We keep losing orders from builders of small packing and assembly machines because we have no short air cylinder to offer them. They clamp, stop and shift parts with these all day. I want a double-acting one, 32 mm bore and 90 mm stroke, on its own foot and with push-in fittings for 4 mm tube. It runs on dry, unoiled air, usually 6 bar and 10 at most, from -20 to 80 °C; the body has to pass 15 bar. Many customers hang the tool straight on the rod with no other guide: 5 kg, stroke horizontal, 500 mm/s right into the end stops. With that on, it should still push 340 N at 6 bar. The tool doesn't mind if the rod turns.

It has to drop into existing machines. Rod end M10 x 1.25 male, 22 mm long. G1/8 ports, both on one side. Both ends need four M6 threads on a 32 mm square, with a way through for M5 bolts, and the rear a 6 mm centring hole. It takes the usual 8 mm slot-type proximity switches (5.5 mm mouth, 6.4 mm chamber, 6.5 mm deep). The foot is held by M6 screws from below, and a swapped unit must line up again without resetting. Keep it within 180 mm long with the rod in, 55 mm high and 95 mm wide over foot and fittings, and under 1 kg.

Plan on 5,000 a year at a works cost of €35 complete. We turn, mill, grind and hone in house. Suppliers nearby do castings, forgings, sheet metal, extrusions, plastic and rubber mouldings, cold-headed parts, heat treatment and plating, and we buy seals and fittings from the trade.

## Design

**What the load does**

The bore gives 804 mm², so 483 N out at 6 bar and 804 N at 10 bar. Pushing isn't the hard part. The hard parts are 5 kg hanging on an unguided rod, and the same 5 kg arriving at an end stop at 500 mm/s. With about 0.2 kg of rod and piston, that is ½ × 5.2 × 0.5² = 0.65 J, with the air still pushing.

**Closing the body on the customer's own screw pattern**

The M6 mounting threads must sit on a 32 mm square at both ends, which is also where the closing screws want to be. A round tube with tie rods would hold the pressure easily: 15 bar on the bore is only 1.2 kN. But the tube has nowhere for switches, so it needs clamps or rails inside the 55 mm height. I choose an extruded square barrel between two caps, with the switch slots and screw channels in the section. At 5,000 a year that is about 600 m of profile, enough to carry a die, and it saves milling every slot. This is where the cost target decides most.

The section is 50 x 50 mm in aluminium 6063-T6. Three sides have two slots each; the fourth is plain for the ports. Behind a slot 2.7 mm of wall remains. The barrel's thinnest wall under pressure is beside the screw threads, 1.6 mm, where 15 bar gives 1.5 × 16 / 1.6 = 15 MPa.

To put closing screw and mounting thread on one centre, I make the screw hollow: M10 x 1 outside, M6 inside, with a 5.1 mm way through for an M5 bolt. Separate screws would need room beside each M6 that the corners don't have. Eight per cylinder is 40,000 a year, so they are cold-headed, hardened and zinc-plated. At 15 N m each clamps with about 15 / (0.2 × 0.010) = 7.5 kN.

**Carrying 5 kg on a rod that is nearly all outside**

The rod is 12 mm stainless 303, ground to 11.96 mm; an M10 end needs a larger rod to leave a shoulder for the nut. It runs in a PTFE-lined bush, 12 x 14 x 8, in the front cap. The second support is a split acetal band on the piston. With the rod out, their centres are 28 mm apart and the tip is 130 mm ahead of the bush. So the band takes 49 × 130 / 28 = 228 N and the bush 277 N, which is 2.8 and 2.9 MPa. Bending in the rod at the bush is 6.4 N m, about 40 MPa.

A piston moulded in rubber over a core would be cheaper, but its band would sit on rubber and yield under 228 N until the rod cocked in the bush. I turn the piston from aluminium so that the band sits on metal. The rod sits 22 mm deep in it, as the bending passes through that seat.

At a friction of 0.1 the supports drag 0.1 × 49 × (260 / 28 + 1) = 50 N. I allow 34 N for seals, an estimate to be tested. That leaves 399 N of the 483 N. The long piston rim that spreads the supports uses all but 1 mm of the length limit. In a body 15 mm shorter they would stand 13 mm apart, put 540 N on the bush and drag 103 N. The 346 N left would meet the figure only with the tool's centre at the tip.

**Stopping in 1.2 mm**

Adjustable air cushions are the usual answer at this energy. With 12 mm sleeves in place of pads, the cylinder would grow by about 16 mm to 195 mm, past the limit, and gain two seals and two needle screws. I use a moulded polyurethane pad on each piston face instead, 95 Shore A and 4.2 mm thick. I estimate its stiffness at 3.2 kN/mm. At 10 bar it then gives about 0.94 mm before the load stops, and metal would meet at 1.2 mm. The peak is 3.2 × 0.94 = 3.0 kN, of which 2.2 kN is the load's inertia.

To save length, the pads enter recesses in the caps. So does the boss behind the piston's rim, which carries a ring magnet for the switches. The piston screw's head runs into a well in the rear cap, which is also the air way. At the front, air comes through a 2.6 mm axial hole outside the pad's face. The tube's own bore, about 2.5 mm, is tighter than that.

Both caps are aluminium 6061-T6, sawn from a solid profile that already has the slots, so switches slide in from the rear. Their spigots, recesses and bores are turned, then pockets and ports are milled. A cast cap would need most of the same machining on its sealing faces.

**Keeping the foot shut**

The bore is 25 mm above the machine bed. At an outward stop, 2.2 kN × 25 mm plus the hanging load makes about 60 N m of pitching on a foot only 12 mm thick. Class 10.9 M6 screws at 13 N m pull about 10.8 kN each. Four in one row keep the joint closed to 43 kN × 12 / 6 = 86 N m. Screws tightened by torque can pull a quarter less, which leaves 0.75 × 86 = 65 N m. A 9.5 mm plate would then hold only 51 N m, and could gape, break the screws and drop the tool. Two screws would manage 43 N m at best and 32 N m when a quarter low. To hold with two the plate would have to be about 22 mm thick, burying about 15 mm of the 22 mm rod thread where this one buries 4.5 mm. So there are four, 60 and 12 mm apart, with two 3 mm dowel holes for alignment. The plate is milled from 6061-T6 flat bar. The rod nut parks partly inside its 22 mm centre hole. It is 8 mm high, so a wide tool run up to it clears the plate by 3.5 mm and 14 mm of thread remain for the tool. A 5 mm nut would leave a gap of 0.5 mm, and the tool would strike the plate as the pad gives 0.9 mm.

**Air, assembly and service**

There are no cables in the cylinder. The front port has an elbow that swivels, so its tube can be turned clear of the tool; the rear has a short straight fitting. At 500 mm/s and 6 bar the rear chamber swallows 0.40 × 7 × 60 = 170 l/min of free air, which the customer's valve and tube length must allow.

The bush, rod seal and O-rings go into or onto the caps. Piston seal, band, magnet, pads and the rod's own O-ring go on the piston, and an M6 screw with locking compound draws the rod into its seat. The greased piston slides into the barrel, then the caps go on and the collar screws are tightened crosswise. I proof the body at 15 bar with plugs, since the fittings are rated for 10. Fittings, nut and foot come last. A fixture takes the foot's dowel holes on two pins and the rod, just ahead of the foot, in a vee, and holds them in line while the plate screws are tightened. For a new piston seal, the rear cap comes off and the piston draws out backwards, with tool and nut removed and a sleeve over the rod thread; the foot stays on the machine.

**Check against the brief**

- Bore 32 mm, stroke 90 mm: met.
- 340 N push with 5 kg on: met by calculation, with 399 N at full reach and the tool's centre at the rod's tip; to be tested. A centre 30 mm beyond the tip still leaves a push of 388 N. Pulling in, with the centre at the tip, leaves about 331 N.
- 5 kg at 500 mm/s into the stops: 0.94 of 1.2 mm used; pad stiffness and air flow to be tested. Not shown at 80 °C: at 10 bar a pad 30% softer lets metal meet. If it falls below 2.25 kN/mm when hot, its material or its 1.2 mm of room must change.
- 10 bar working, 15 bar proof: low stresses; proof to be tested.
- -20 to 80 °C, unoiled air: seals and lifetime grease are chosen for it; the pads and the push-in fittings at both extremes are to be tested.
- Length 179 of 180 mm, height 50 of 55 mm, width 83 of 95 mm: met.
- Mass: barrel 380 g, collar screws 130, rod 130, caps 100, foot 70, piston 45 and the rest 70 make about 930 g of the 1 kg; met.
- Rod end, ports, M6 squares, M5 way, centring hole and switch slots: met, but the foot's screws occupy the front square, so that square and the M5 way are free only with the foot off.
- M6 from below: threads met, but the hold at the worst stop falls short in the cold, as shown below, and is to be tested. Realignment across the stroke: met with the fixture, which must be built before the first delivery. The foot comes back on its dowels, and the rod is set to them within 0.01 mm on the fixture's pins and 0.02 mm in its vee, 0.03 mm together. Left to the foot's 6.6 mm screw holes, the cylinder could sit 0.3 mm off either way. That is at the vee. The tip at full reach is 100 mm further out, where a plate 0.02 mm out of square over its 50 mm adds 0.04 mm. The rod's own play comes on top, so the first units are to be compared at full reach. Along the stroke, the end positions shift with foot, barrel, caps, pads, piston and rod length; those tolerances must still be added up and set.
- €35: not shown; machining times and suppliers' prices must be added up before release. The extrusion, headed screws, plain pads and bought seals serve it.

The weak spots stay open. The bush sees 49 × (130 / 28 + 1) / 96 × 0.5 = 1.4 MPa·m/s. With the tool's centre 30 mm beyond the tip it is 49 × (160 / 28 + 1) / 96 × 0.5 = 1.7, barely under the 1.8 usual for such bushes run dry, so wear is to be tested with such a tool. The body 15 mm shorter would bring 2.8 even with the centre at the tip, too much for constant running, and a hard-worked 5 kg tool would need a guide that many customers don't have. There, a bore at the top of its H8 tolerance would also use up the margin before the rod cocks in the bush; the long piston cuts that tilt to 13 / 28, less than half. The foot, on a rigid base and with its screws a quarter low, holds 65 N m. Against 60 N m that is thin: a pad a fifth stiffer than my estimate uses it up, and polyurethane stiffens by more than that at -20 °C. So the foot needs a thicker plate, with a higher nut, or a pad that stiffens less, and the force at the stop must be measured at -20 °C before release. The barrel's underside is level with the foot, so a barrel at the top of its tolerance would lift the foot off the bed. The foot must reach lower by more than that tolerance; the height limit leaves 5 mm.

design.py (build123d, millimetres) builds the pieces and their assembly, and ends with product, the parts list, where each made piece names the folder of its shop programs. Its other words: bodies: what moves as one, the first standing still; joins: how the copies of a body hold; joints: a tree, each at 0 in the pose drawn; holds_by: the pair that keeps a setting, or hand, or load; flexible: thin and springy; stops: copies that meet at the end of a range; order: each copy with the way it comes from, and how far; show: about six seconds of the product at work; yearly: how many are made in a year; spec: the ratings, loads, sizes and flows of such a product; turn: leaves its place by turning; drives: what moves each axis; tools: tool points with their payload.

FILE: design.py
"""Double-acting compact air cylinder, bore 32, stroke 90, on a foot plate, with two push-in fittings."""
import math

from build123d import *


# Cylinder
BORE = 32
STROKE = 90
BODY_L = 149.5
CAP_T = 14.5
BARREL_L = BODY_L - 2 * CAP_T
BAR_RATED, BAR_MOST, BAR_TEST = 6, 10, 15
PAYLOAD, SPEED = 5, 500  # kg and mm/s; both at once bring 0.65 J to an end stop
BREAK = 0.3  # broken edges and small lead-ins
LEAD_L, LEAD_ANGLE = 1, 20  # lead-ins for seals and bush; the barrel's mouth opens wider than the largest free seal

# Section of barrel and caps; the port side is +x of each piece, and has no slots
SIDE = 50
CORNER_R, CAP_CORNER_R = 10, 11
SLOT_SIDES = (0, 90, 180)
SLOT_PITCH = 9
SLOT_W = 5.5  # slot for 8 mm slot-type proximity switches
SLOT_DEPTH = 6.5
SLOT_ROOM_W, SLOT_ROOM_H = 6.4, 3  # the switch's foot slides in here
SLOT_EDGE_R = 0.4
SCREW_SQUARE = 32  # mounting pattern, 4 x M6

# Barrel; its bore is H8, honed to Ra 0.4
CHANNEL_D = 8  # screw channels as extruded
BARREL_TAP_L, BARREL_CORE_L = 17, 19  # each core hole is bored to size and place from the finished bore

# Both caps
POCKET_W, POCKET_DEPTH = 16.4, 7.7
POCKET_LIP = 13  # from the middle of a side to the pocket's edge
CAP_HOLE_D = 10.5  # ISO 273 fine
SPIGOT_D, SPIGOT_L, SPIGOT_BREAK = BORE - 0.04, 3.2, 0.2  # f7 in the bore
CAP_O_RING_ID, CAP_CORD = 30, 1  # stretched 1.7% on its groove
CAP_GROOVE_D, CAP_GROOVE_W = 30.5, 1.3  # squeeze 24%, fill 80%
CAP_GROOVE_AT = CAP_T + LEAD_L  # the whole groove lies past the barrel's lead-in
RECESS_D = 28.5  # takes a cushion pad, and at the rear the magnet too; its floor is the end stop
PORT_AT = 8  # from the end face
PORT_D, PORT_PITCH, PORT_CORE = 9.73, 0.907, 8.8  # G1/8, ISO 228
PORT_TAP_L, PORT_DRILL_L = 8, 9.5
AIR_D = 3.5  # radial air way
DRILL_POINT = 140
PORT_SEAT = Plane((SIDE / 2, 0, PORT_AT), z_dir=(1, 0, 0))

PAD_OD, PAD_FACE_D, PAD_T, PAD_RIM = 26, 22.6, 4.2, 1.5  # it tapers above its rim, so that its face lands clear of the front air way
PAD_ROOM = 1.2  # between the piston's rim and a spigot as the pad lands
BARB_D, PAD_GROOVE_D, PAD_GROOVE_W = 14.8, 14, 0.8  # the pad snaps over this
NOTCHES, NOTCH_W, NOTCH_DEPTH = 4, 2, 0.8  # air crosses the pad at the end stop

# Piston, measured from the front face of its rim
RIM_D, RIM_L = BORE - 0.3, BARREL_L - STROKE - 2 * (SPIGOT_L + PAD_ROOM)  # the rim never touches the bore
SEAL_CORD, SEAL_LOBE_R = 1.78, 0.35  # X-ring AS568-024, stretched 2% on its groove
SEAL_HOLLOW_R, SEAL_HOLLOW = 0.6, 0.25  # holds grease between the lobes
SEAL_GROOVE_D, SEAL_GROOVE_W, SEAL_AT = 28.9, 2, 0.8  # squeeze 12%, fill 76%
BAND_D, BAND_T, BAND_W, BAND_GAP = BORE - 0.05, 1.5, 2.5, 1.5  # seated on metal, it bears before the rod can cock in the bush
BAND_ID = BAND_D - 2 * BAND_T
SIDE_PLAY = 0.1  # of band and magnet in their grooves
BAND_AT = 18.5  # behind the seal, as far from the bush as the rim allows
MAGNET_OD, MAGNET_ID, MAGNET_T, MAGNET_GAP = 27, 21, 2.5, 0.5
BOSS_L = 4  # behind the rim; it carries the magnet and the rear pad
PISTON_L = RIM_L + BOSS_L  # between the pads
HUB_H = 2  # on each face
SEAT_D, SEAT_DEPTH = 11.98, 20.2  # H7, slip fit on the ground rod; deep, as it carries the rod's bending
PISTON_O_RING_ID, PISTON_CORD = 11.5, 1.5
PISTON_GROOVE_D, PISTON_GROOVE_W, PISTON_GROOVE_AT = 14.4, 1.85, 1.2  # inside the seat; squeeze 19%, fill 78%
SCREW_SEAT = SEAT_DEPTH + 5  # under the piston screw's head

# Front cap
FRONT_FLOOR = CAP_T + SPIGOT_L + PAD_ROOM - PAD_T
BUSH_ID, BUSH_OD, BUSH_L = 12, 14, 8  # wrapped bush, ISO 3547, sold oversize and pressed into an H7 seat
BUSH_LEAD, BUSH_JOINT = 0.6, 0.2
BUSH_AT = FRONT_FLOOR - BUSH_L
WEB_D = 12.8  # the bush stops on this web
ROD_SEAL_OD, ROD_SEAL_AT, ROD_SEAL_GROOVE = 18, 1.4, 4.5
WIPER_BORE = 15.5
ROD_SEAL_H, WIPER_L, WIPER_PRESS, ROD_LIP_T, ROD_LIP_PRESS = 4, 1.4, 0.15, 0.6, 0.25
FEED_D, FEED_R = 2.6, 12.9  # axial air way at the recess's wall, clear of the pad
FEED_PAST = 1  # each air way runs this far past the other's axis
FRONT_AIR_L, FEED_L = SIDE / 2 - FEED_R + FEED_PAST, FRONT_FLOOR - PORT_AT + FEED_PAST

# Rear cap
REAR_FLOOR = FRONT_FLOOR - BOSS_L
WELL_D, WELL_FLOOR = 13, 6  # air well, which takes the piston screw's head
CENTRING_D, CENTRING_DEPTH = 6, 4  # H9
REAR_AIR_L = SIDE / 2 - WELL_D / 2 + FEED_PAST

# Collar screw
HEAD_D, HEAD_H, HEAD_R = 15.5, POCKET_DEPTH, 1  # flush with the cap, so that a plate is clamped on solid metal
COLLAR_D, COLLAR_PITCH, COLLAR_L = 10, 1, 21  # M10 x 1, 15 N m
COLLAR_BLANK = COLLAR_D - 0.65 * COLLAR_PITCH
COLLAR_NECK = 1.5  # thread run-out
SOCKET_AF, SOCKET_DEPTH = 8, 4
MOUNT_D, MOUNT_CORE, MOUNT_L = 6, 5.1, 14  # M6 mounting thread; its core hole passes an M5 through bolt

# Piston rod
ROD_D = BUSH_ID - 0.04  # running fit in the bush
ROD_OUT = 7.5  # shoulder before the cap, rod in
STUD_D, STUD_PITCH, STUD_L = 10, 1.25, 22  # M10 x 1.25, the rod end of ISO 21287
STUD_RELIEF_D, STUD_RELIEF_W = 8.2, 1.5
STUD_CHAMFER = 1
FLATS_AF, FLATS_L = 10, 5
NECK_D = 11.2  # the flats are cut in a neck that passes through the rod seal's free lips without touching them
ROD_LEAD = 1.5  # lead-ins: behind the flats for the rod seal, and at the far end for the piston's O-ring
ROD_TAP_L, ROD_DRILL_L = 13, 16  # M6 for the piston screw
NUT_CHAMFER = 30
ROD_NUT_AF, ROD_NUT_H = 16, 8  # a wide tool run up to the nut clears the foot plate by 3.5 mm

# Foot plate
PLATE_T = 12
FOOT_W, FOOT_H, FOOT_R = 72, 17, 10
PLATE_HOLE_D = 22  # clears the rod nut
CLEAR_D, COUNTERBORE_D, COUNTERBORE_DEPTH = 6.6, 11, 8.8
FOOT_PITCHES, FOOT_TAP_L, FOOT_DRILL_L = (60, 12), 11, 13.5  # 4 x M6 in the underside; class 10.9 screws at 13 N m keep the foot shut to 86 N m of pitching
DOWEL_D, DOWEL_PITCH, DOWEL_L = 3, 48, 5  # H7 for two ISO 2338 dowels, which line the foot up on the machine
DOWEL_CORE, DOWEL_DRILL_L = DOWEL_D - 0.2, DOWEL_L + 1
SCREW_L, SCREW_HEAD_D, SCREW_HEAD_H, SCREW_KEY = 16, 10, 6, 5  # ISO 4762 M6 x 16; 8 N m in the plate, 10 N m with locking compound in the piston

# Push-in fittings, G1/8 for 4 mm tube
TUBE_D, TUBE_IN, ORIFICE = 4, 14, 3
FIT_THREAD_L, FIT_AF, FIT_HEX_H = 6, 13, 5.5  # the hexagon ends FIT_HEX_H over the seat
FIT_SEAT_D, FIT_SEAT_H = 12.6, 1  # round seat, which keeps the hexagon off the barrel; the sealing ring sold in it is drawn as part of it
FIT_D = 9.6
SWIVEL_D, SWIVEL_L = 5.6, 6
ELBOW_H, ELBOW_REACH, ELBOW_TURN = 17, 19, 31  # tube axis over the seat, mouth from the stud's axis, degrees from upright
ELBOW_LEG, ELBOW_NECK_D, ELBOW_ARM, ELBOW_BLEND = 15, 7, 6, 1
STRAIGHT_H = 10.5  # mouth over the seat
RELEASE_D, RELEASE_T, RELEASE_GAP = 9.7, 1.5, 0.8
SLEEVE_D, SLEEVE_L, SLEEVE_BARB = 5.8, 8.5, 0.4
FERRULE_D, FERRULE_T = 9.4, 1.2
FERRULE_IN_D, FERRULE_IN_L = 7.4, 4
MOUTH_L = RELEASE_T + RELEASE_GAP + FERRULE_T
ELBOW_MOUTH = Plane((ELBOW_REACH, 0, ELBOW_H), z_dir=(1, 0, 0))

# Places along the product's x: 0 is the front cap's outer face
AXIS_Z = SIDE / 2
PISTON_X = FRONT_FLOOR + PAD_T + STROKE
TIP_X = -ROD_OUT - STUD_L
ROD_L = PISTON_X + SEAT_DEPTH - TIP_X
FOOT_HOLES = sorted(s * pitch / 2 for pitch in FOOT_PITCHES for s in (-1, 1))
DOWEL_HOLES = [s * DOWEL_PITCH / 2 for s in (-1, 1)]
CORNERS = [(sx * SCREW_SQUARE / 2, sy * SCREW_SQUARE / 2) for sx, sy in ((1, 1), (-1, 1), (-1, -1), (1, -1))]
LEAD_SLOPE = math.tan(math.radians(LEAD_ANGLE))
UP, DOWN = (Align.CENTER, Align.CENTER, Align.MIN), (Align.CENTER, Align.CENTER, Align.MAX)


def half_section(*points):
    """A sketch of (radius, z) points, to revolve about z."""
    with BuildSketch(Plane.XZ) as sketch:
        Polygon(*points, align=None)
    return sketch.sketch


def drilled_hole(d, depth):
    """A hole drilled from z = 0 toward -z, with the drill's point."""
    point = d / 2 / math.tan(math.radians(DRILL_POINT / 2))
    with BuildPart() as hole:
        revolve(half_section((0, 0), (d / 2, 0), (d / 2, -depth), (0, -depth - point)), Axis.Z)
    return hole.part


def countersinks(d, at):
    """Countersinks for holes of diameter d that run toward -z from each of the places at."""
    with BuildPart() as cone:
        Cone(d / 2 - BREAK, d / 2 + BREAK, 2 * BREAK, align=DOWN)
    return [place * cone.part for place in at]


def profile(corner_r):
    """Outline of the extrusions: a rounded square with two switch slots on each of three sides."""
    with BuildSketch() as section:
        RectangleRounded(SIDE, SIDE, corner_r)
        for turn in SLOT_SIDES:
            with Locations(Rot(0, 0, turn)), Locations((-SLOT_PITCH / 2, SIDE / 2), (SLOT_PITCH / 2, SIDE / 2)):
                Rectangle(SLOT_W, 2 * SLOT_DEPTH - SLOT_ROOM_H, mode=Mode.SUBTRACT)
                with Locations((0, SLOT_ROOM_H / 2 - SLOT_DEPTH)):
                    SlotOverall(SLOT_ROOM_W, SLOT_ROOM_H, mode=Mode.SUBTRACT)
        mouths = [v for v in section.vertices() if min(abs(v.X), abs(v.Y)) < SLOT_PITCH and max(abs(v.X), abs(v.Y)) > SIDE / 2 - 0.01]
        fillet(mouths, SLOT_EDGE_R)
    return section.sketch


def make_barrel():
    r, mouth = BORE / 2, BORE / 2 + LEAD_L * LEAD_SLOPE
    ends = [Pos(*at, z) * Rot(turn, 0, 0) for at in CORNERS for z, turn in ((0, 180), (BARREL_L, 0))]
    sinks = countersinks(COLLAR_D, ends)
    with BuildPart() as barrel:
        extrude(profile(CORNER_R), BARREL_L)
        revolve(half_section((0, 0), (mouth, 0), (r, LEAD_L), (r, BARREL_L - LEAD_L), (mouth, BARREL_L), (0, BARREL_L)), Axis.Z, mode=Mode.SUBTRACT)
        with Locations(*CORNERS):
            Cylinder(CHANNEL_D / 2, BARREL_L, align=UP, mode=Mode.SUBTRACT)
        with Locations(*ends):
            Cylinder((COLLAR_D - COLLAR_PITCH) / 2, BARREL_CORE_L, align=DOWN, mode=Mode.SUBTRACT)
            Cylinder(COLLAR_D / 2, BARREL_TAP_L, align=DOWN, mode=Mode.SUBTRACT)
        add(sinks, mode=Mode.SUBTRACT)
    return barrel.part


def pocket_edge():
    """One wall of the corner pocket at +x +y: where its round end stops, where its lip begins, and a point in the open."""
    side, c = POCKET_W / 2 / math.sqrt(2), SCREW_SQUARE / 2
    return (c - side, c + side), (POCKET_LIP, POCKET_LIP + 2 * side), (POCKET_LIP, SIDE / 2 + 1)


def pocket():
    wall = pocket_edge()
    with BuildSketch() as sketch:
        with Locations(CORNERS[0]):
            Circle(POCKET_W / 2)
        Polygon(*[(y, x) for x, y in wall], (SIDE / 2 + 1, SIDE / 2 + 1), *wall[::-1], align=None)
    return sketch.sketch


def cap_blank(floor):
    """What both caps share: outer face on z = 0, spigot with O-ring groove, recess down to z = floor, corner pockets and port."""
    r, root, top, recess = SPIGOT_D / 2, CAP_GROOVE_D / 2, CAP_T + SPIGOT_L, RECESS_D / 2
    corner, core = pocket(), drilled_hole(PORT_CORE, PORT_DRILL_L)
    sinks = countersinks(CAP_HOLE_D, [Pos(*at, POCKET_DEPTH) * Rot(180, 0, 0) for at in CORNERS]) + countersinks(PORT_D, [Location(PORT_SEAT)])
    with BuildPart() as cap:
        extrude(profile(CAP_CORNER_R), CAP_T)
        revolve(half_section((0, CAP_T), (r, CAP_T), (r, CAP_GROOVE_AT), (root, CAP_GROOVE_AT), (root, CAP_GROOVE_AT + CAP_GROOVE_W), (r, CAP_GROOVE_AT + CAP_GROOVE_W),
                             (r, top - SPIGOT_BREAK), (r - SPIGOT_BREAK, top), (0, top)), Axis.Z)
        revolve(half_section((0, floor), (recess, floor), (recess, top - BREAK), (recess + BREAK, top), (0, top)), Axis.Z, mode=Mode.SUBTRACT)
        with BuildSketch():
            with PolarLocations(0, len(CORNERS)):
                add(corner)
        extrude(amount=POCKET_DEPTH, mode=Mode.SUBTRACT)
        with Locations(*CORNERS):
            Cylinder(CAP_HOLE_D / 2, CAP_T, align=UP, mode=Mode.SUBTRACT)
        with Locations(PORT_SEAT):
            add(core, mode=Mode.SUBTRACT)
            Cylinder(PORT_D / 2, PORT_TAP_L, align=DOWN, mode=Mode.SUBTRACT)
        add(sinks, mode=Mode.SUBTRACT)
    return cap.part


def make_front_cap():
    blank, radial, axial = cap_blank(FRONT_FLOOR), drilled_hole(AIR_D, FRONT_AIR_L), drilled_hole(FEED_D, FEED_L)
    seal_end = ROD_SEAL_AT + ROD_SEAL_GROOVE
    with BuildPart() as cap:
        add(blank)
        revolve(half_section((0, 0), (WIPER_BORE / 2 + BREAK, 0), (WIPER_BORE / 2, BREAK), (WIPER_BORE / 2, ROD_SEAL_AT), (ROD_SEAL_OD / 2, ROD_SEAL_AT), (ROD_SEAL_OD / 2, seal_end), (WEB_D / 2, seal_end),
                             (WEB_D / 2, BUSH_AT), (BUSH_OD / 2, BUSH_AT), (BUSH_OD / 2, FRONT_FLOOR - LEAD_L), (BUSH_OD / 2 + LEAD_L * LEAD_SLOPE, FRONT_FLOOR), (0, FRONT_FLOOR)), Axis.Z, mode=Mode.SUBTRACT)
        with Locations(PORT_SEAT):
            add(radial, mode=Mode.SUBTRACT)
        with Locations((FEED_R, 0, FRONT_FLOOR)):
            add(axial, mode=Mode.SUBTRACT)
    return cap.part


def make_rear_cap():
    blank, radial = cap_blank(REAR_FLOOR), drilled_hole(AIR_D, REAR_AIR_L)
    with BuildPart() as cap:
        add(blank)
        revolve(half_section((0, WELL_FLOOR), (WELL_D / 2, WELL_FLOOR), (WELL_D / 2, REAR_FLOOR - BREAK), (WELL_D / 2 + BREAK, REAR_FLOOR), (0, REAR_FLOOR)), Axis.Z, mode=Mode.SUBTRACT)
        revolve(half_section((0, 0), (CENTRING_D / 2 + BREAK, 0), (CENTRING_D / 2, BREAK), (CENTRING_D / 2, CENTRING_DEPTH), (0, CENTRING_DEPTH)), Axis.Z, mode=Mode.SUBTRACT)
        with Locations(PORT_SEAT):
            add(radial, mode=Mode.SUBTRACT)
    return cap.part


def make_collar_screw():
    """Hollow screw that closes the cylinder and carries its M6 mounting thread; the head bears on z = 0."""
    r, blank, tip = COLLAR_D / 2, COLLAR_BLANK / 2, 0.7 * COLLAR_PITCH
    with BuildPart() as screw:
        Cylinder(HEAD_D / 2, HEAD_H, align=UP)
        fillet(screw.edges().sort_by(Axis.Z)[-1], HEAD_R)
        fillet(screw.edges().filter_by(GeomType.CIRCLE).sort_by(Axis.Z)[0], BREAK)
        revolve(half_section((0, 0), (blank, 0), (blank, -COLLAR_NECK), (r, -COLLAR_NECK), (r, tip - COLLAR_L), (r - tip, -COLLAR_L), (0, -COLLAR_L)), Axis.Z)
        with BuildSketch(Plane.XY.offset(HEAD_H)):
            RegularPolygon(SOCKET_AF / 2, 6, major_radius=False)
        extrude(amount=-SOCKET_DEPTH, mode=Mode.SUBTRACT)
        with Locations((0, 0, HEAD_H - SOCKET_DEPTH)):
            Cylinder(MOUNT_D / 2, MOUNT_L, align=DOWN, mode=Mode.SUBTRACT)
            Cylinder(MOUNT_CORE / 2, HEAD_H + COLLAR_L, align=DOWN, mode=Mode.SUBTRACT)
    return screw.part


def make_piston_rod():
    """The tip lies on z = 0."""
    r, stud, neck = ROD_D / 2, STUD_D / 2, NECK_D / 2
    core, sinks = drilled_hole(MOUNT_CORE, ROD_DRILL_L), countersinks(MOUNT_D, [Pos(0, 0, ROD_L)])
    with BuildPart() as rod:
        revolve(half_section((0, 0), (stud - STUD_CHAMFER, 0), (stud, STUD_CHAMFER), (stud, STUD_L - STUD_RELIEF_W), (STUD_RELIEF_D / 2, STUD_L - STUD_RELIEF_W), (STUD_RELIEF_D / 2, STUD_L),
                             (neck, STUD_L), (neck, STUD_L + FLATS_L), (r, STUD_L + FLATS_L + ROD_LEAD),
                             (r, ROD_L - ROD_LEAD), (r - ROD_LEAD * LEAD_SLOPE, ROD_L), (0, ROD_L)), Axis.Z)
        with Locations((0, FLATS_AF / 2 + 1, STUD_L), (0, -FLATS_AF / 2 - 1, STUD_L)):
            Box(ROD_D, 2, FLATS_L, align=UP, mode=Mode.SUBTRACT)
        with Locations((0, 0, ROD_L)):
            add(core, mode=Mode.SUBTRACT)
            Cylinder(MOUNT_D / 2, ROD_TAP_L, align=DOWN, mode=Mode.SUBTRACT)
        add(sinks, mode=Mode.SUBTRACT)
    return rod.part


def groove(root_d, outer_d, at, width):
    """The section of a groove between two diameters, from z = at."""
    return half_section((root_d / 2, at), (outer_d / 2, at), (outer_d / 2, at + width), (root_d / 2, at + width))


def make_piston():
    """One turned piece; the front face of its rim lies on z = 0. Rod seat, seal groove and band groove run true to each other."""
    rim, boss, seat, back = RIM_D / 2, MAGNET_OD / 2, SEAT_D / 2, PISTON_L + HUB_H
    hub = [(PAD_GROOVE_D / 2, 0), (PAD_GROOVE_D / 2, PAD_GROOVE_W), (BARB_D / 2, PAD_GROOVE_W), (BARB_D / 2, HUB_H - BREAK), (BARB_D / 2 - BREAK, HUB_H), (0, HUB_H)]
    with BuildPart() as piston:
        revolve(half_section(*[(r, -z) for r, z in hub[::-1]], (rim - BREAK, 0), (rim, BREAK), (rim, RIM_L), (boss, RIM_L), (boss, PISTON_L - BREAK), (boss - BREAK, PISTON_L),
                             *[(r, PISTON_L + z) for r, z in hub]), Axis.Z)
        for section in (groove(SEAL_GROOVE_D, BORE, SEAL_AT, SEAL_GROOVE_W), groove(BAND_ID, BORE, BAND_AT, BAND_W + SIDE_PLAY), groove(MAGNET_ID, BORE, RIM_L, MAGNET_T + SIDE_PLAY)):
            revolve(section, Axis.Z, mode=Mode.SUBTRACT)
        revolve(half_section((0, -HUB_H), (seat + LEAD_L * LEAD_SLOPE, -HUB_H), (seat, LEAD_L - HUB_H), (seat, SEAT_DEPTH), (CLEAR_D / 2, SEAT_DEPTH),
                             (CLEAR_D / 2, SCREW_SEAT), (COUNTERBORE_D / 2, SCREW_SEAT), (COUNTERBORE_D / 2, back - BREAK), (COUNTERBORE_D / 2 + BREAK, back), (0, back)), Axis.Z, mode=Mode.SUBTRACT)
        revolve(groove(CLEAR_D, PISTON_GROOVE_D, PISTON_GROOVE_AT, PISTON_GROOVE_W), Axis.Z, mode=Mode.SUBTRACT)
    return piston.part


def make_cushion_pad():
    """Lies on z = 0; its bead snaps under the barb of the piston's hub."""
    with BuildPart() as pad:
        revolve(half_section((PAD_GROOVE_D / 2, 0), (PAD_OD / 2, 0), (PAD_OD / 2, PAD_RIM), (PAD_FACE_D / 2, PAD_T), (BARB_D / 2 + 0.1, PAD_T), (BARB_D / 2, PAD_GROOVE_W), (PAD_GROOVE_D / 2, PAD_GROOVE_W)), Axis.Z)
        with Locations((0, 0, PAD_T)), PolarLocations(PAD_OD / 2, NOTCHES):
            Box(PAD_OD / 2, NOTCH_W, NOTCH_DEPTH, align=DOWN, mode=Mode.SUBTRACT)
    return pad.part


def make_foot_plate():
    """The bore's axis is z, the counterbored front face lies on z = 0, the underside faces -y."""
    core, pilot = drilled_hole(MOUNT_CORE, FOOT_DRILL_L), drilled_hole(DOWEL_CORE, DOWEL_DRILL_L)
    feet, dowels = ([Pos(x, -SIDE / 2, PLATE_T / 2) * Rot(90, 0, 0) for x in holes] for holes in (FOOT_HOLES, DOWEL_HOLES))
    sinks = countersinks(CLEAR_D, [Pos(*at, PLATE_T) for at in CORNERS]) + countersinks(MOUNT_D, feet) + countersinks(DOWEL_D, dowels)
    with BuildPart() as plate:
        with BuildSketch() as outline:
            Rectangle(SIDE, SIDE)
            with Locations((0, (FOOT_H - SIDE) / 2)):
                Rectangle(FOOT_W, FOOT_H)
            fillet([v for v in outline.vertices() if abs(abs(v.X) - SIDE / 2) < 0.01 and abs(v.Y - FOOT_H + SIDE / 2) < 0.01], FOOT_R)
        extrude(amount=PLATE_T)
        Cylinder(PLATE_HOLE_D / 2, PLATE_T, align=UP, mode=Mode.SUBTRACT)
        chamfer(plate.edges().filter_by(GeomType.CIRCLE).filter_by(lambda e: abs(e.radius - PLATE_HOLE_D / 2) < 0.01), BREAK)
        with Locations(*CORNERS):
            Cylinder(CLEAR_D / 2, PLATE_T, align=UP, mode=Mode.SUBTRACT)
            Cylinder(COUNTERBORE_D / 2, COUNTERBORE_DEPTH, align=UP, mode=Mode.SUBTRACT)
        with Locations(*feet):
            add(core, mode=Mode.SUBTRACT)
            Cylinder(MOUNT_D / 2, FOOT_TAP_L, align=DOWN, mode=Mode.SUBTRACT)
        with Locations(*dowels):
            add(pilot, mode=Mode.SUBTRACT)
            Cylinder(DOWEL_D / 2, DOWEL_L, align=DOWN, mode=Mode.SUBTRACT)
        add(sinks, mode=Mode.SUBTRACT)
    return plate.part


# Bought parts


def make_rod_bush():
    with BuildPart() as bush:
        Cylinder(BUSH_OD / 2, BUSH_L, align=UP)
        chamfer(bush.edges().filter_by(GeomType.CIRCLE), BUSH_LEAD, BUSH_LEAD * LEAD_SLOPE, reference=bush.faces().filter_by(GeomType.CYLINDER)[0])
        Cylinder(BUSH_ID / 2, BUSH_L, align=UP, mode=Mode.SUBTRACT)
        with Locations((BUSH_OD / 2, 0)):
            Box(BUSH_OD / 2, BUSH_JOINT, BUSH_L, align=UP, mode=Mode.SUBTRACT)  # the joint, at the side
    return bush.part


def make_rod_seal():
    """Free shape, heel on z = 0: the wiper lip points to -z, the two pressure lips to +z."""
    rod, wall, h = ROD_D / 2, ROD_SEAL_OD / 2, ROD_SEAL_H
    inner, outer, middle, crest = rod + 0.1, wall - 0.1, (rod + wall) / 2, h - ROD_LIP_T
    wiper = [(inner + BREAK, 0), (rod - WIPER_PRESS, -WIPER_L), (rod - WIPER_PRESS + ROD_LIP_T, -WIPER_L), (middle, 0)]
    outer_lip = [(outer, 0), (outer, 0.4 * h), (wall + ROD_LIP_PRESS, crest), (outer, h), (outer - ROD_LIP_T, h), (middle + 0.2, 0.55 * h)]
    inner_lip = [(middle - 0.2, 0.55 * h), (inner + ROD_LIP_T, h), (inner, h), (rod - ROD_LIP_PRESS, crest), (inner + BREAK, 0.4 * h)]
    with BuildPart() as seal:
        revolve(half_section(*wiper, *outer_lip, *inner_lip), Axis.Z)
    return seal.part


def make_piston_seal():
    """X-ring about z = 0, as it lies in its groove before the bore squeezes it."""
    with BuildPart() as seal:
        with BuildSketch(Plane.XZ), Locations(((SEAL_GROOVE_D + SEAL_CORD) / 2, 0)):
            RectangleRounded(SEAL_CORD, SEAL_CORD, SEAL_LOBE_R)
            with PolarLocations(SEAL_CORD / 2 - SEAL_HOLLOW + SEAL_HOLLOW_R, 4):
                Circle(SEAL_HOLLOW_R, mode=Mode.SUBTRACT)
        revolve(axis=Axis.Z)
    return seal.part


def split_ring(outer_d, inner_d, width, gap):
    """A ring that is sprung into its groove, standing on z = 0."""
    with BuildPart() as ring:
        with BuildSketch():
            Circle(outer_d / 2)
            Circle(inner_d / 2, mode=Mode.SUBTRACT)
            with Locations((-outer_d / 2, 0)):
                Rectangle(outer_d, gap, mode=Mode.SUBTRACT)
        extrude(amount=width)
    return ring.part


def make_guide_band():
    return split_ring(BAND_D, BAND_ID, BAND_W, BAND_GAP)


def make_ring_magnet():
    return split_ring(MAGNET_OD, MAGNET_ID, MAGNET_T, MAGNET_GAP)


def o_ring(bore, cord):
    with BuildPart() as ring:
        Torus((bore + cord) / 2, cord / 2)
    return ring.part


def make_cap_o_ring():
    return o_ring(CAP_O_RING_ID, CAP_CORD)


def make_piston_o_ring():
    return o_ring(PISTON_O_RING_ID, PISTON_CORD)


def hexagon(af, height):
    """A hexagon with chamfered corners, standing on z = 0."""
    rise = af * 0.1 * math.tan(math.radians(NUT_CHAMFER))
    with BuildPart() as body:
        with BuildSketch():
            RegularPolygon(af / 2, 6, major_radius=False)
        extrude(amount=height)
        revolve(half_section((0, 0), (af * 0.48, 0), (af * 0.58, rise), (af * 0.58, height - rise), (af * 0.48, height), (0, height)), Axis.Z, mode=Mode.INTERSECT)
    return body.part


def make_rod_nut():
    blank = hexagon(ROD_NUT_AF, ROD_NUT_H)
    with BuildPart() as nut:
        add(blank)
        Cylinder(STUD_D / 2, ROD_NUT_H, align=UP, mode=Mode.SUBTRACT)
    return nut.part


def socket_screw():
    with BuildPart() as screw:
        Cylinder(SCREW_HEAD_D / 2, SCREW_HEAD_H, align=UP)
        Cylinder(MOUNT_D / 2, SCREW_L, align=DOWN)
        rims = screw.edges().filter_by(GeomType.CIRCLE).sort_by(Axis.Z)
        chamfer([rims[0], rims[-1]], 0.6)
        with BuildSketch(Plane.XY.offset(SCREW_HEAD_H)):
            RegularPolygon(SCREW_KEY / 2, 6, major_radius=False)
        extrude(amount=-0.55 * SCREW_HEAD_H, mode=Mode.SUBTRACT)
    return screw.part


def make_plate_screw():
    return socket_screw()


def make_piston_screw():
    return socket_screw()


def port_stud(top_d, top):
    """G1/8 stud with its hexagon, seated on z = 0, and a round part up to z = top."""
    head = hexagon(FIT_AF, FIT_HEX_H - FIT_SEAT_H)
    with BuildPart() as stud:
        Cylinder(FIT_SEAT_D / 2, FIT_SEAT_H, align=UP)
        with Locations((0, 0, FIT_SEAT_H)):
            add(head)
        Cylinder(PORT_D / 2, FIT_THREAD_L, align=DOWN)
        chamfer(stud.faces().sort_by(Axis.Z)[0].edges(), 0.6 * PORT_PITCH)
        Cylinder(top_d / 2, top, align=UP)
        Cylinder(ORIFICE / 2, 2 * (top + FIT_THREAD_L), mode=Mode.SUBTRACT)
    return stud.part


def tube_socket():
    """The room for ferrule and tube behind a mouth at z = 0."""
    seat, deep = -SLEEVE_L - RELEASE_GAP, -TUBE_IN
    with BuildPart() as room:
        revolve(half_section((0, 0), (FERRULE_IN_D / 2, 0), (FERRULE_IN_D / 2, seat), (TUBE_D / 2 + 0.1, seat), (TUBE_D / 2 + 0.1, deep), (0, deep)), Axis.Z)
    return room.part


def make_elbow_stud():
    return port_stud(SWIVEL_D, FIT_HEX_H + SWIVEL_L)


def make_elbow_body():
    """Swivels on the stud; the tube goes in from +x."""
    room, arm = tube_socket(), ELBOW_REACH - MOUTH_L - ELBOW_ARM
    with BuildPart() as body:
        with Locations((0, 0, FIT_HEX_H)):
            Cylinder(FIT_D / 2, ELBOW_LEG - FIT_HEX_H, align=UP)
        fillet(body.edges().sort_by(Axis.Z)[-1], ELBOW_BLEND)
        with Locations(ELBOW_MOUTH.offset(-MOUTH_L)):
            Cylinder(FIT_D / 2, arm, align=DOWN)
        fillet([e for e in body.edges().filter_by(GeomType.CIRCLE) if abs(e.arc_center.X - ELBOW_ARM) < 0.01], ELBOW_BLEND)
        with Locations((0, 0, ELBOW_H)):
            Sphere(ELBOW_NECK_D / 2, rotation=(90, 0, 0))
        with Locations(ELBOW_MOUTH.offset(-ELBOW_REACH)):
            Cone(ELBOW_NECK_D / 2 - 0.05, ELBOW_NECK_D / 2 + 0.2, ELBOW_ARM, align=UP)
        with Locations((0, 0, FIT_HEX_H)):
            Cylinder(SWIVEL_D / 2 + 0.03, SWIVEL_L, align=UP, mode=Mode.SUBTRACT)
        Cylinder(ORIFICE / 2 + 0.1, ELBOW_H + ORIFICE / 2 + 0.2, align=UP, mode=Mode.SUBTRACT)
        with Locations(ELBOW_MOUTH):
            Cylinder(ORIFICE / 2, ELBOW_REACH, align=DOWN, mode=Mode.SUBTRACT)
            add(room, mode=Mode.SUBTRACT)
    return body.part


def make_straight_body():
    blank, room = port_stud(FIT_D, STRAIGHT_H - MOUTH_L), tube_socket()
    with BuildPart() as body:
        add(blank)
        with Locations((0, 0, STRAIGHT_H)):
            add(room, mode=Mode.SUBTRACT)
    return body.part


def make_ferrule():
    """Holds the gripping claw and guides the release sleeve; the mouth is z = 0."""
    with BuildPart() as ferrule:
        with Locations((0, 0, -MOUTH_L)):
            Cylinder(FERRULE_D / 2, FERRULE_T, align=UP)
            fillet(ferrule.edges().filter_by(GeomType.CIRCLE), BREAK)
            Cylinder(FERRULE_IN_D / 2, FERRULE_IN_L, align=DOWN)
        Cylinder(SLEEVE_D / 2, TUBE_IN, align=DOWN, mode=Mode.SUBTRACT)
    return ferrule.part


def make_release_sleeve():
    with BuildPart() as sleeve:
        Cylinder(RELEASE_D / 2, RELEASE_T, align=DOWN)
        fillet(sleeve.edges().sort_by(Axis.Z)[-1], BREAK)
        Cylinder(SLEEVE_D / 2, SLEEVE_L, align=DOWN)
        with Locations((0, 0, -SLEEVE_L)):
            Cone(SLEEVE_D / 2 - 0.1, SLEEVE_D / 2 + SLEEVE_BARB, SLEEVE_L - MOUTH_L - FERRULE_IN_L, align=UP)
        Cylinder(TUBE_D / 2 + 0.1, SLEEVE_L, align=DOWN, mode=Mode.SUBTRACT)
        fillet(sleeve.faces().sort_by(Axis.Z)[-1].inner_wires()[0].edges(), BREAK)
    return sleeve.part


def on_axis(x, way=1):
    """A place on the bore's axis: the piece's z points to the rear (1) or the front (-1), its x to the port side."""
    return Location(Plane((x, 0, AXIS_Z), (0, 1, 0), (way, 0, 0)))


def on_port(x, turn=0):
    """A place on the port face: z points out of it, x up and by turn toward the rear."""
    return Location(Plane((x, SIDE / 2, AXIS_Z), (math.sin(math.radians(turn)), 0, math.cos(math.radians(turn))), (0, 1, 0)))


CAP_O_RING_AT = CAP_GROOVE_AT + CAP_GROOVE_W / 2
ELBOW_AT = on_port(PORT_AT, ELBOW_TURN)
FRONT_MOUTH = ELBOW_AT * Location(ELBOW_MOUTH)
REAR_MOUTH = on_port(BODY_L - PORT_AT) * Pos(0, 0, STRAIGHT_H)

if __name__ == "__main__":
    collar_screw, plate_screw, cap_o_ring = make_collar_screw(), make_plate_screw(), make_cap_o_ring()
    cushion_pad, ferrule, release_sleeve = make_cushion_pad(), make_ferrule(), make_release_sleeve()
    assembly = Compound(children=[
        on_axis(CAP_T) * make_barrel(),  # Barrel-1
        on_axis(0) * make_front_cap(),  # Front cap-1
        on_axis(BODY_L, -1) * make_rear_cap(),  # Rear cap-1
        *[on_axis(POCKET_DEPTH, -1) * Pos(*at) * collar_screw for at in CORNERS],  # Collar screw
        *[on_axis(BODY_L - POCKET_DEPTH) * Pos(*at) * collar_screw for at in CORNERS],  # Collar screw
        *[on_axis(x) * cap_o_ring for x in (CAP_O_RING_AT, BODY_L - CAP_O_RING_AT)],  # Cap O-ring
        on_axis(BUSH_AT) * make_rod_bush(),  # Rod bush-1
        on_axis(ROD_SEAL_AT) * make_rod_seal(),  # Rod seal-1
        on_axis(TIP_X) * make_piston_rod(),  # Piston rod-1
        on_axis(PISTON_X) * make_piston(),  # Piston-1
        *[on_axis(x, way) * cushion_pad for x, way in ((PISTON_X, -1), (PISTON_X + PISTON_L, 1))],  # Cushion pad
        on_axis(PISTON_X + SEAL_AT + SEAL_GROOVE_W / 2) * make_piston_seal(),  # Piston seal-1
        on_axis(PISTON_X + BAND_AT + SIDE_PLAY / 2) * make_guide_band(),  # Guide band-1
        on_axis(PISTON_X + RIM_L + SIDE_PLAY / 2) * make_ring_magnet(),  # Ring magnet-1
        on_axis(PISTON_X + PISTON_GROOVE_AT + PISTON_GROOVE_W / 2) * make_piston_o_ring(),  # Piston O-ring-1
        on_axis(PISTON_X + SCREW_SEAT) * make_piston_screw(),  # Piston screw-1
        on_axis(-ROD_OUT, -1) * make_rod_nut(),  # Rod nut-1
        on_axis(-PLATE_T) * make_foot_plate(),  # Foot plate-1
        *[on_axis(COUNTERBORE_DEPTH - PLATE_T, -1) * Pos(*at) * plate_screw for at in CORNERS],  # Plate screw
        on_port(PORT_AT) * make_elbow_stud(),  # Elbow stud-1
        ELBOW_AT * make_elbow_body(),  # Elbow body-1
        FRONT_MOUTH * ferrule,  # Elbow ferrule-1
        FRONT_MOUTH * release_sleeve,  # Elbow release sleeve-1
        on_port(BODY_L - PORT_AT) * make_straight_body(),  # Straight fitting body-1
        REAR_MOUTH * ferrule,  # Straight fitting ferrule-1
        REAR_MOUTH * release_sleeve,  # Straight fitting release sleeve-1
    ])


def thread(male, d, pitch, start, end):
    return {"male": male, "d": d, "pitch": pitch, "from": list(start), "to": list(end)}


def put(copies, way, travel):
    return {"put": copies.split(", "), "from": way, "travel": travel}


def series(name, first, last):
    return ", ".join(f"{name}-{k}" for k in range(first, last + 1))


FRONT, REAR, PORT_SIDE = [-1, 0, 0], [1, 0, 0], [0, 1, 0]
ELBOW = "tall push-in L-fitting G1/8 with sealing ring, for 4 mm air tube, swivelling, 10 bar"
STRAIGHT = "short straight push-in fitting G1/8 with sealing ring, for 4 mm air tube, 10 bar"
PORT_THREAD = thread(False, PORT_D, PORT_PITCH, (SIDE / 2, 0, PORT_AT), (SIDE / 2 - PORT_TAP_L, 0, PORT_AT))
STUD_THREAD = thread(True, PORT_D, PORT_PITCH, (0, 0, 0), (0, 0, -FIT_THREAD_L))
PISTON_AREA = math.pi * BORE ** 2 / 4
PUSH, PUSH_MOST = round(PISTON_AREA * BAR_RATED / 10), round(PISTON_AREA * BAR_MOST / 10)

product = {
    "name": "Compact air cylinder 32 x 90 on a foot plate",
    "yearly": 5000,
    "pieces": {
        "Barrel": {"folder": "barrel", "material": "aluminium 6063-T6", "finish": "aluminium",
                   "threads": [thread(False, COLLAR_D, COLLAR_PITCH, (*at, a), (*at, b)) for at in CORNERS for a, b in ((0, BARREL_TAP_L), (BARREL_L, BARREL_L - BARREL_TAP_L))]},
        "Front cap": {"folder": "front_cap", "material": "aluminium 6061-T6", "finish": "aluminium", "threads": [PORT_THREAD]},
        "Rear cap": {"folder": "rear_cap", "material": "aluminium 6061-T6", "finish": "aluminium", "threads": [PORT_THREAD]},
        "Collar screw": {"folder": "collar_screw", "material": "bolt steel 23MnB4", "finish": "zinc steel",
                         "threads": [thread(True, COLLAR_D, COLLAR_PITCH, (0, 0, -COLLAR_NECK), (0, 0, -COLLAR_L)), thread(False, MOUNT_D, 1, (0, 0, HEAD_H - SOCKET_DEPTH), (0, 0, HEAD_H - SOCKET_DEPTH - MOUNT_L))]},
        "Piston rod": {"folder": "piston_rod", "material": "stainless steel 303", "finish": "stainless steel",
                       "threads": [thread(True, STUD_D, STUD_PITCH, (0, 0, 0), (0, 0, STUD_L - STUD_RELIEF_W)), thread(False, MOUNT_D, 1, (0, 0, ROD_L), (0, 0, ROD_L - ROD_TAP_L))]},
        "Piston": {"folder": "piston", "material": "aluminium 6061-T6", "finish": "aluminium"},
        "Cushion pad": {"folder": "cushion_pad", "material": "TPU", "finish": "#d8b45a plastic"},
        "Foot plate": {"folder": "foot_plate", "material": "aluminium 6061-T6", "finish": "aluminium"},
        "Piston seal": {"bought": "X-ring piston seal 28.3 x 1.78, AS568-024, NBR 70", "material": "rubber NBR", "finish": "black rubber", "grams": 0.3},
        "Guide band": {"bought": "split piston guide ring 32 x 29 x 2.5, acetal with PTFE", "material": "acetal (POM)", "finish": "white plastic", "flexible": True, "grams": 0.5},
        "Ring magnet": {"bought": "split ring magnet 27 x 21 x 2.5 for cylinder pistons, magnetised along, rubber-bonded neodymium, 100 C", "material": "rubber NBR filled with magnet powder", "finish": "dark grey rubber", "grams": 2.8},
        "Rod bush": {"bought": "wrapped composite bush 12 x 14 x 8", "material": "mild steel strip with sintered bronze and PTFE lining", "finish": "tin-plated steel", "grams": 2.4},
        "Rod seal": {"bought": "pneumatic rod seal with wiper 12 x 18 x 4.5, polyurethane lip seal, 16 bar", "material": "polyurethane rubber 90 shore a", "finish": "dark green rubber", "grams": 0.6},
        "Cap O-ring": {"bought": "ORING 30x1", "material": "rubber NBR"},
        "Piston O-ring": {"bought": "ORING 11.5x1.5", "material": "rubber NBR"},
        "Piston screw": {"bought": "ISO4762 M6x16", "finish": "zinc steel"},
        "Rod nut": {"bought": "hexagon nut M10 x 1.25, 16 mm across flats, 8 mm high", "material": "steel", "finish": "zinc steel", "grams": 9,
                    "threads": [thread(False, STUD_D, STUD_PITCH, (0, 0, 0), (0, 0, ROD_NUT_H))]},
        "Plate screw": {"bought": "ISO4762 M6x16", "finish": "zinc steel"},
        "Elbow stud": {"bought": ELBOW, "material": "brass", "finish": "nickel", "grams": 10, "threads": [STUD_THREAD]},
        "Elbow body": {"bought": ELBOW, "material": "pbt", "finish": "black plastic", "grams": 2},
        "Elbow ferrule": {"bought": ELBOW, "material": "brass", "finish": "nickel", "grams": 1},
        "Elbow release sleeve": {"bought": ELBOW, "material": "pom", "finish": "#1478c8 plastic", "grams": 0.2},
        "Straight fitting body": {"bought": STRAIGHT, "material": "brass", "finish": "nickel", "grams": 8.5, "threads": [STUD_THREAD]},
        "Straight fitting ferrule": {"bought": STRAIGHT, "material": "brass", "finish": "nickel", "grams": 1},
        "Straight fitting release sleeve": {"bought": STRAIGHT, "material": "pom", "finish": "#1478c8 plastic", "grams": 0.2},
    },
    "bodies": {
        "cylinder": ["Barrel-1"],
        "rod": ["Piston rod-1", "Rod nut-1", "Piston-1", "Piston screw-1", "Cushion pad-1", "Cushion pad-2", "Ring magnet-1", "Piston seal-1", "Guide band-1", "Piston O-ring-1"],
        "elbow": ["Elbow body-1", "Elbow ferrule-1", "Elbow release sleeve-1"],
    },
    "joins": [["Rod bush-1", "Front cap-1", "press"], ["Rod seal-1", "Front cap-1", "snap"],
              *[[copy, "Piston-1", "snap"] for copy in ("Guide band-1", "Ring magnet-1", "Cushion pad-1", "Cushion pad-2")],
              ["Piston screw-1", "Piston rod-1", "glue"],  # locking compound in the thread
              ["Elbow ferrule-1", "Elbow body-1", "press"], ["Straight fitting ferrule-1", "Straight fitting body-1", "press"]],
    # Air drives the stroke. Rod and piston are round and have no guide against turning, so they also spin freely.
    # The elbow stays where it is turned by the friction of its own swivel seal.
    "joints": [
        {"name": "stroke", "type": "turn-slide", "on": "cylinder", "moves": "rod", "at": [0, 0, AXIS_Z], "axis": FRONT, "range": {"slide": [0, STROKE], "turn": [-180, 180]}},
        {"name": "elbow swivel", "type": "hinge", "on": "cylinder", "moves": "elbow", "at": [PORT_AT, SIDE / 2, AXIS_Z], "axis": PORT_SIDE, "holds_by": ["Elbow stud-1", "Elbow body-1"]},
    ],
    "stops": [{"joint": "stroke.slide", "at": 0, "between": ["Cushion pad-2", "Rear cap-1"]}, {"joint": "stroke.slide", "at": STROKE, "between": ["Cushion pad-1", "Front cap-1"]}],
    # Supply: filtered air, 6 bar rated and 10 bar at most, through two 4 mm tubes from the host machine's 5/2 valve and dump valve.
    # The straight fitting feeds the rear chamber (rod out), the elbow the front chamber (rod in). There are no cables.
    # The ratings are those of the outward stroke before seal friction; inward, the rod's section leaves 415 N and 692 N
    "drives": [{"joint": "stroke.slide", "by": ["Barrel-1", "Piston seal-1"], "rated": PUSH, "peak": PUSH_MOST, "speed": SPEED, "brake": False}],
    "tools": [{"on": "Piston rod-1", "at": [TIP_X, 0, AXIS_Z], "payload_kg": PAYLOAD}],
    # Bore, rod, bush, guide band, seals and O-rings get a film of pneumatic grease (NLGI 2, for NBR and polyurethane, -20 to 80 C) as they go in. It lasts for life: the air needs no oil.
    "order": [
        put("Barrel-1", [0, 0, 1], 60),
        {"group": "piston and rod", "steps": [
            put("Piston-1", REAR, 20), put("Piston O-ring-1", FRONT, 10), put("Piston seal-1", FRONT, 10), put("Guide band-1", REAR, 15), put("Ring magnet-1", REAR, 10),
            put("Cushion pad-1", FRONT, 10), put("Cushion pad-2", REAR, 10), put("Piston rod-1", FRONT, 30), put("Piston screw-1", REAR, 25)]},
        put("@piston and rod", REAR, 175),
        {"group": "front end", "steps": [
            put("Front cap-1", FRONT, 20), put("Rod bush-1", REAR, 15), put("Rod seal-1", FRONT, 10), put("Cap O-ring-1", REAR, 10)]},
        put("@front end", FRONT, 55),
        put(series("Collar screw", 1, 4), FRONT, 35),
        {"group": "rear end", "steps": [put("Rear cap-1", REAR, 20), put("Cap O-ring-2", FRONT, 10)]},
        put("@rear end", REAR, 20),
        put(series("Collar screw", 5, 8), REAR, 35),
        put("Elbow stud-1, Elbow body-1, Elbow ferrule-1, Elbow release sleeve-1", PORT_SIDE, 15),
        put("Straight fitting body-1, Straight fitting ferrule-1, Straight fitting release sleeve-1", PORT_SIDE, 15),
        put("Rod nut-1", FRONT, 30),
        put("Foot plate-1", FRONT, 40),
        put(series("Plate screw", 1, 4), FRONT, 30),  # tightened in the fixture that lines the rod up with the foot's dowel holes
    ],
    "show": [{"move": {"stroke.slide": STROKE}, "seconds": 1.5}, {"move": {"stroke.slide": 0}, "seconds": 1.5}, {"move": {"stroke.slide": STROKE}, "seconds": 1.5}, {"move": {"stroke.slide": 0}, "seconds": 1.5}],
    "spec": {
        "grams": 930,
        "size": [BODY_L - TIP_X, None, SIDE],
        "mates": [["Piston rod-1", "M10x1.25"], ["Front cap-1", "G1/8"], ["Rear cap-1", "G1/8"], ["Foot plate-1", "M6"]],
        "loads": [{"in": "Barrel-1", "bar": BAR_TEST}, {"on": "Piston rod-1", "newtons": PUSH_MOST, "way": REAR, "at": [TIP_X, 0, AXIS_Z]},
                  {"on": "Piston rod-1", "newtons": round(9.81 * PAYLOAD), "way": [0, 0, -1], "at": [TIP_X, 0, AXIS_Z]}],
        "work": [{"drive": "stroke.slide", "by": "fluid", "out": "stroke.slide", "travel": STROKE, "newtons": 340, "rated": PUSH}],
        "flows": [{"of": "air", "bar": BAR_MOST, "in": list((FRONT_MOUTH * Pos(0, 0, -1)).position), "out": [BODY_L / 2, (BORE + ROD_D) / 4, AXIS_Z], "bore": 2.5},
                  {"of": "air", "bar": BAR_MOST, "in": list((REAR_MOUTH * Pos(0, 0, -1)).position), "out": [BODY_L - PORT_AT, 0, AXIS_Z], "bore": 2.5}],
    },
}
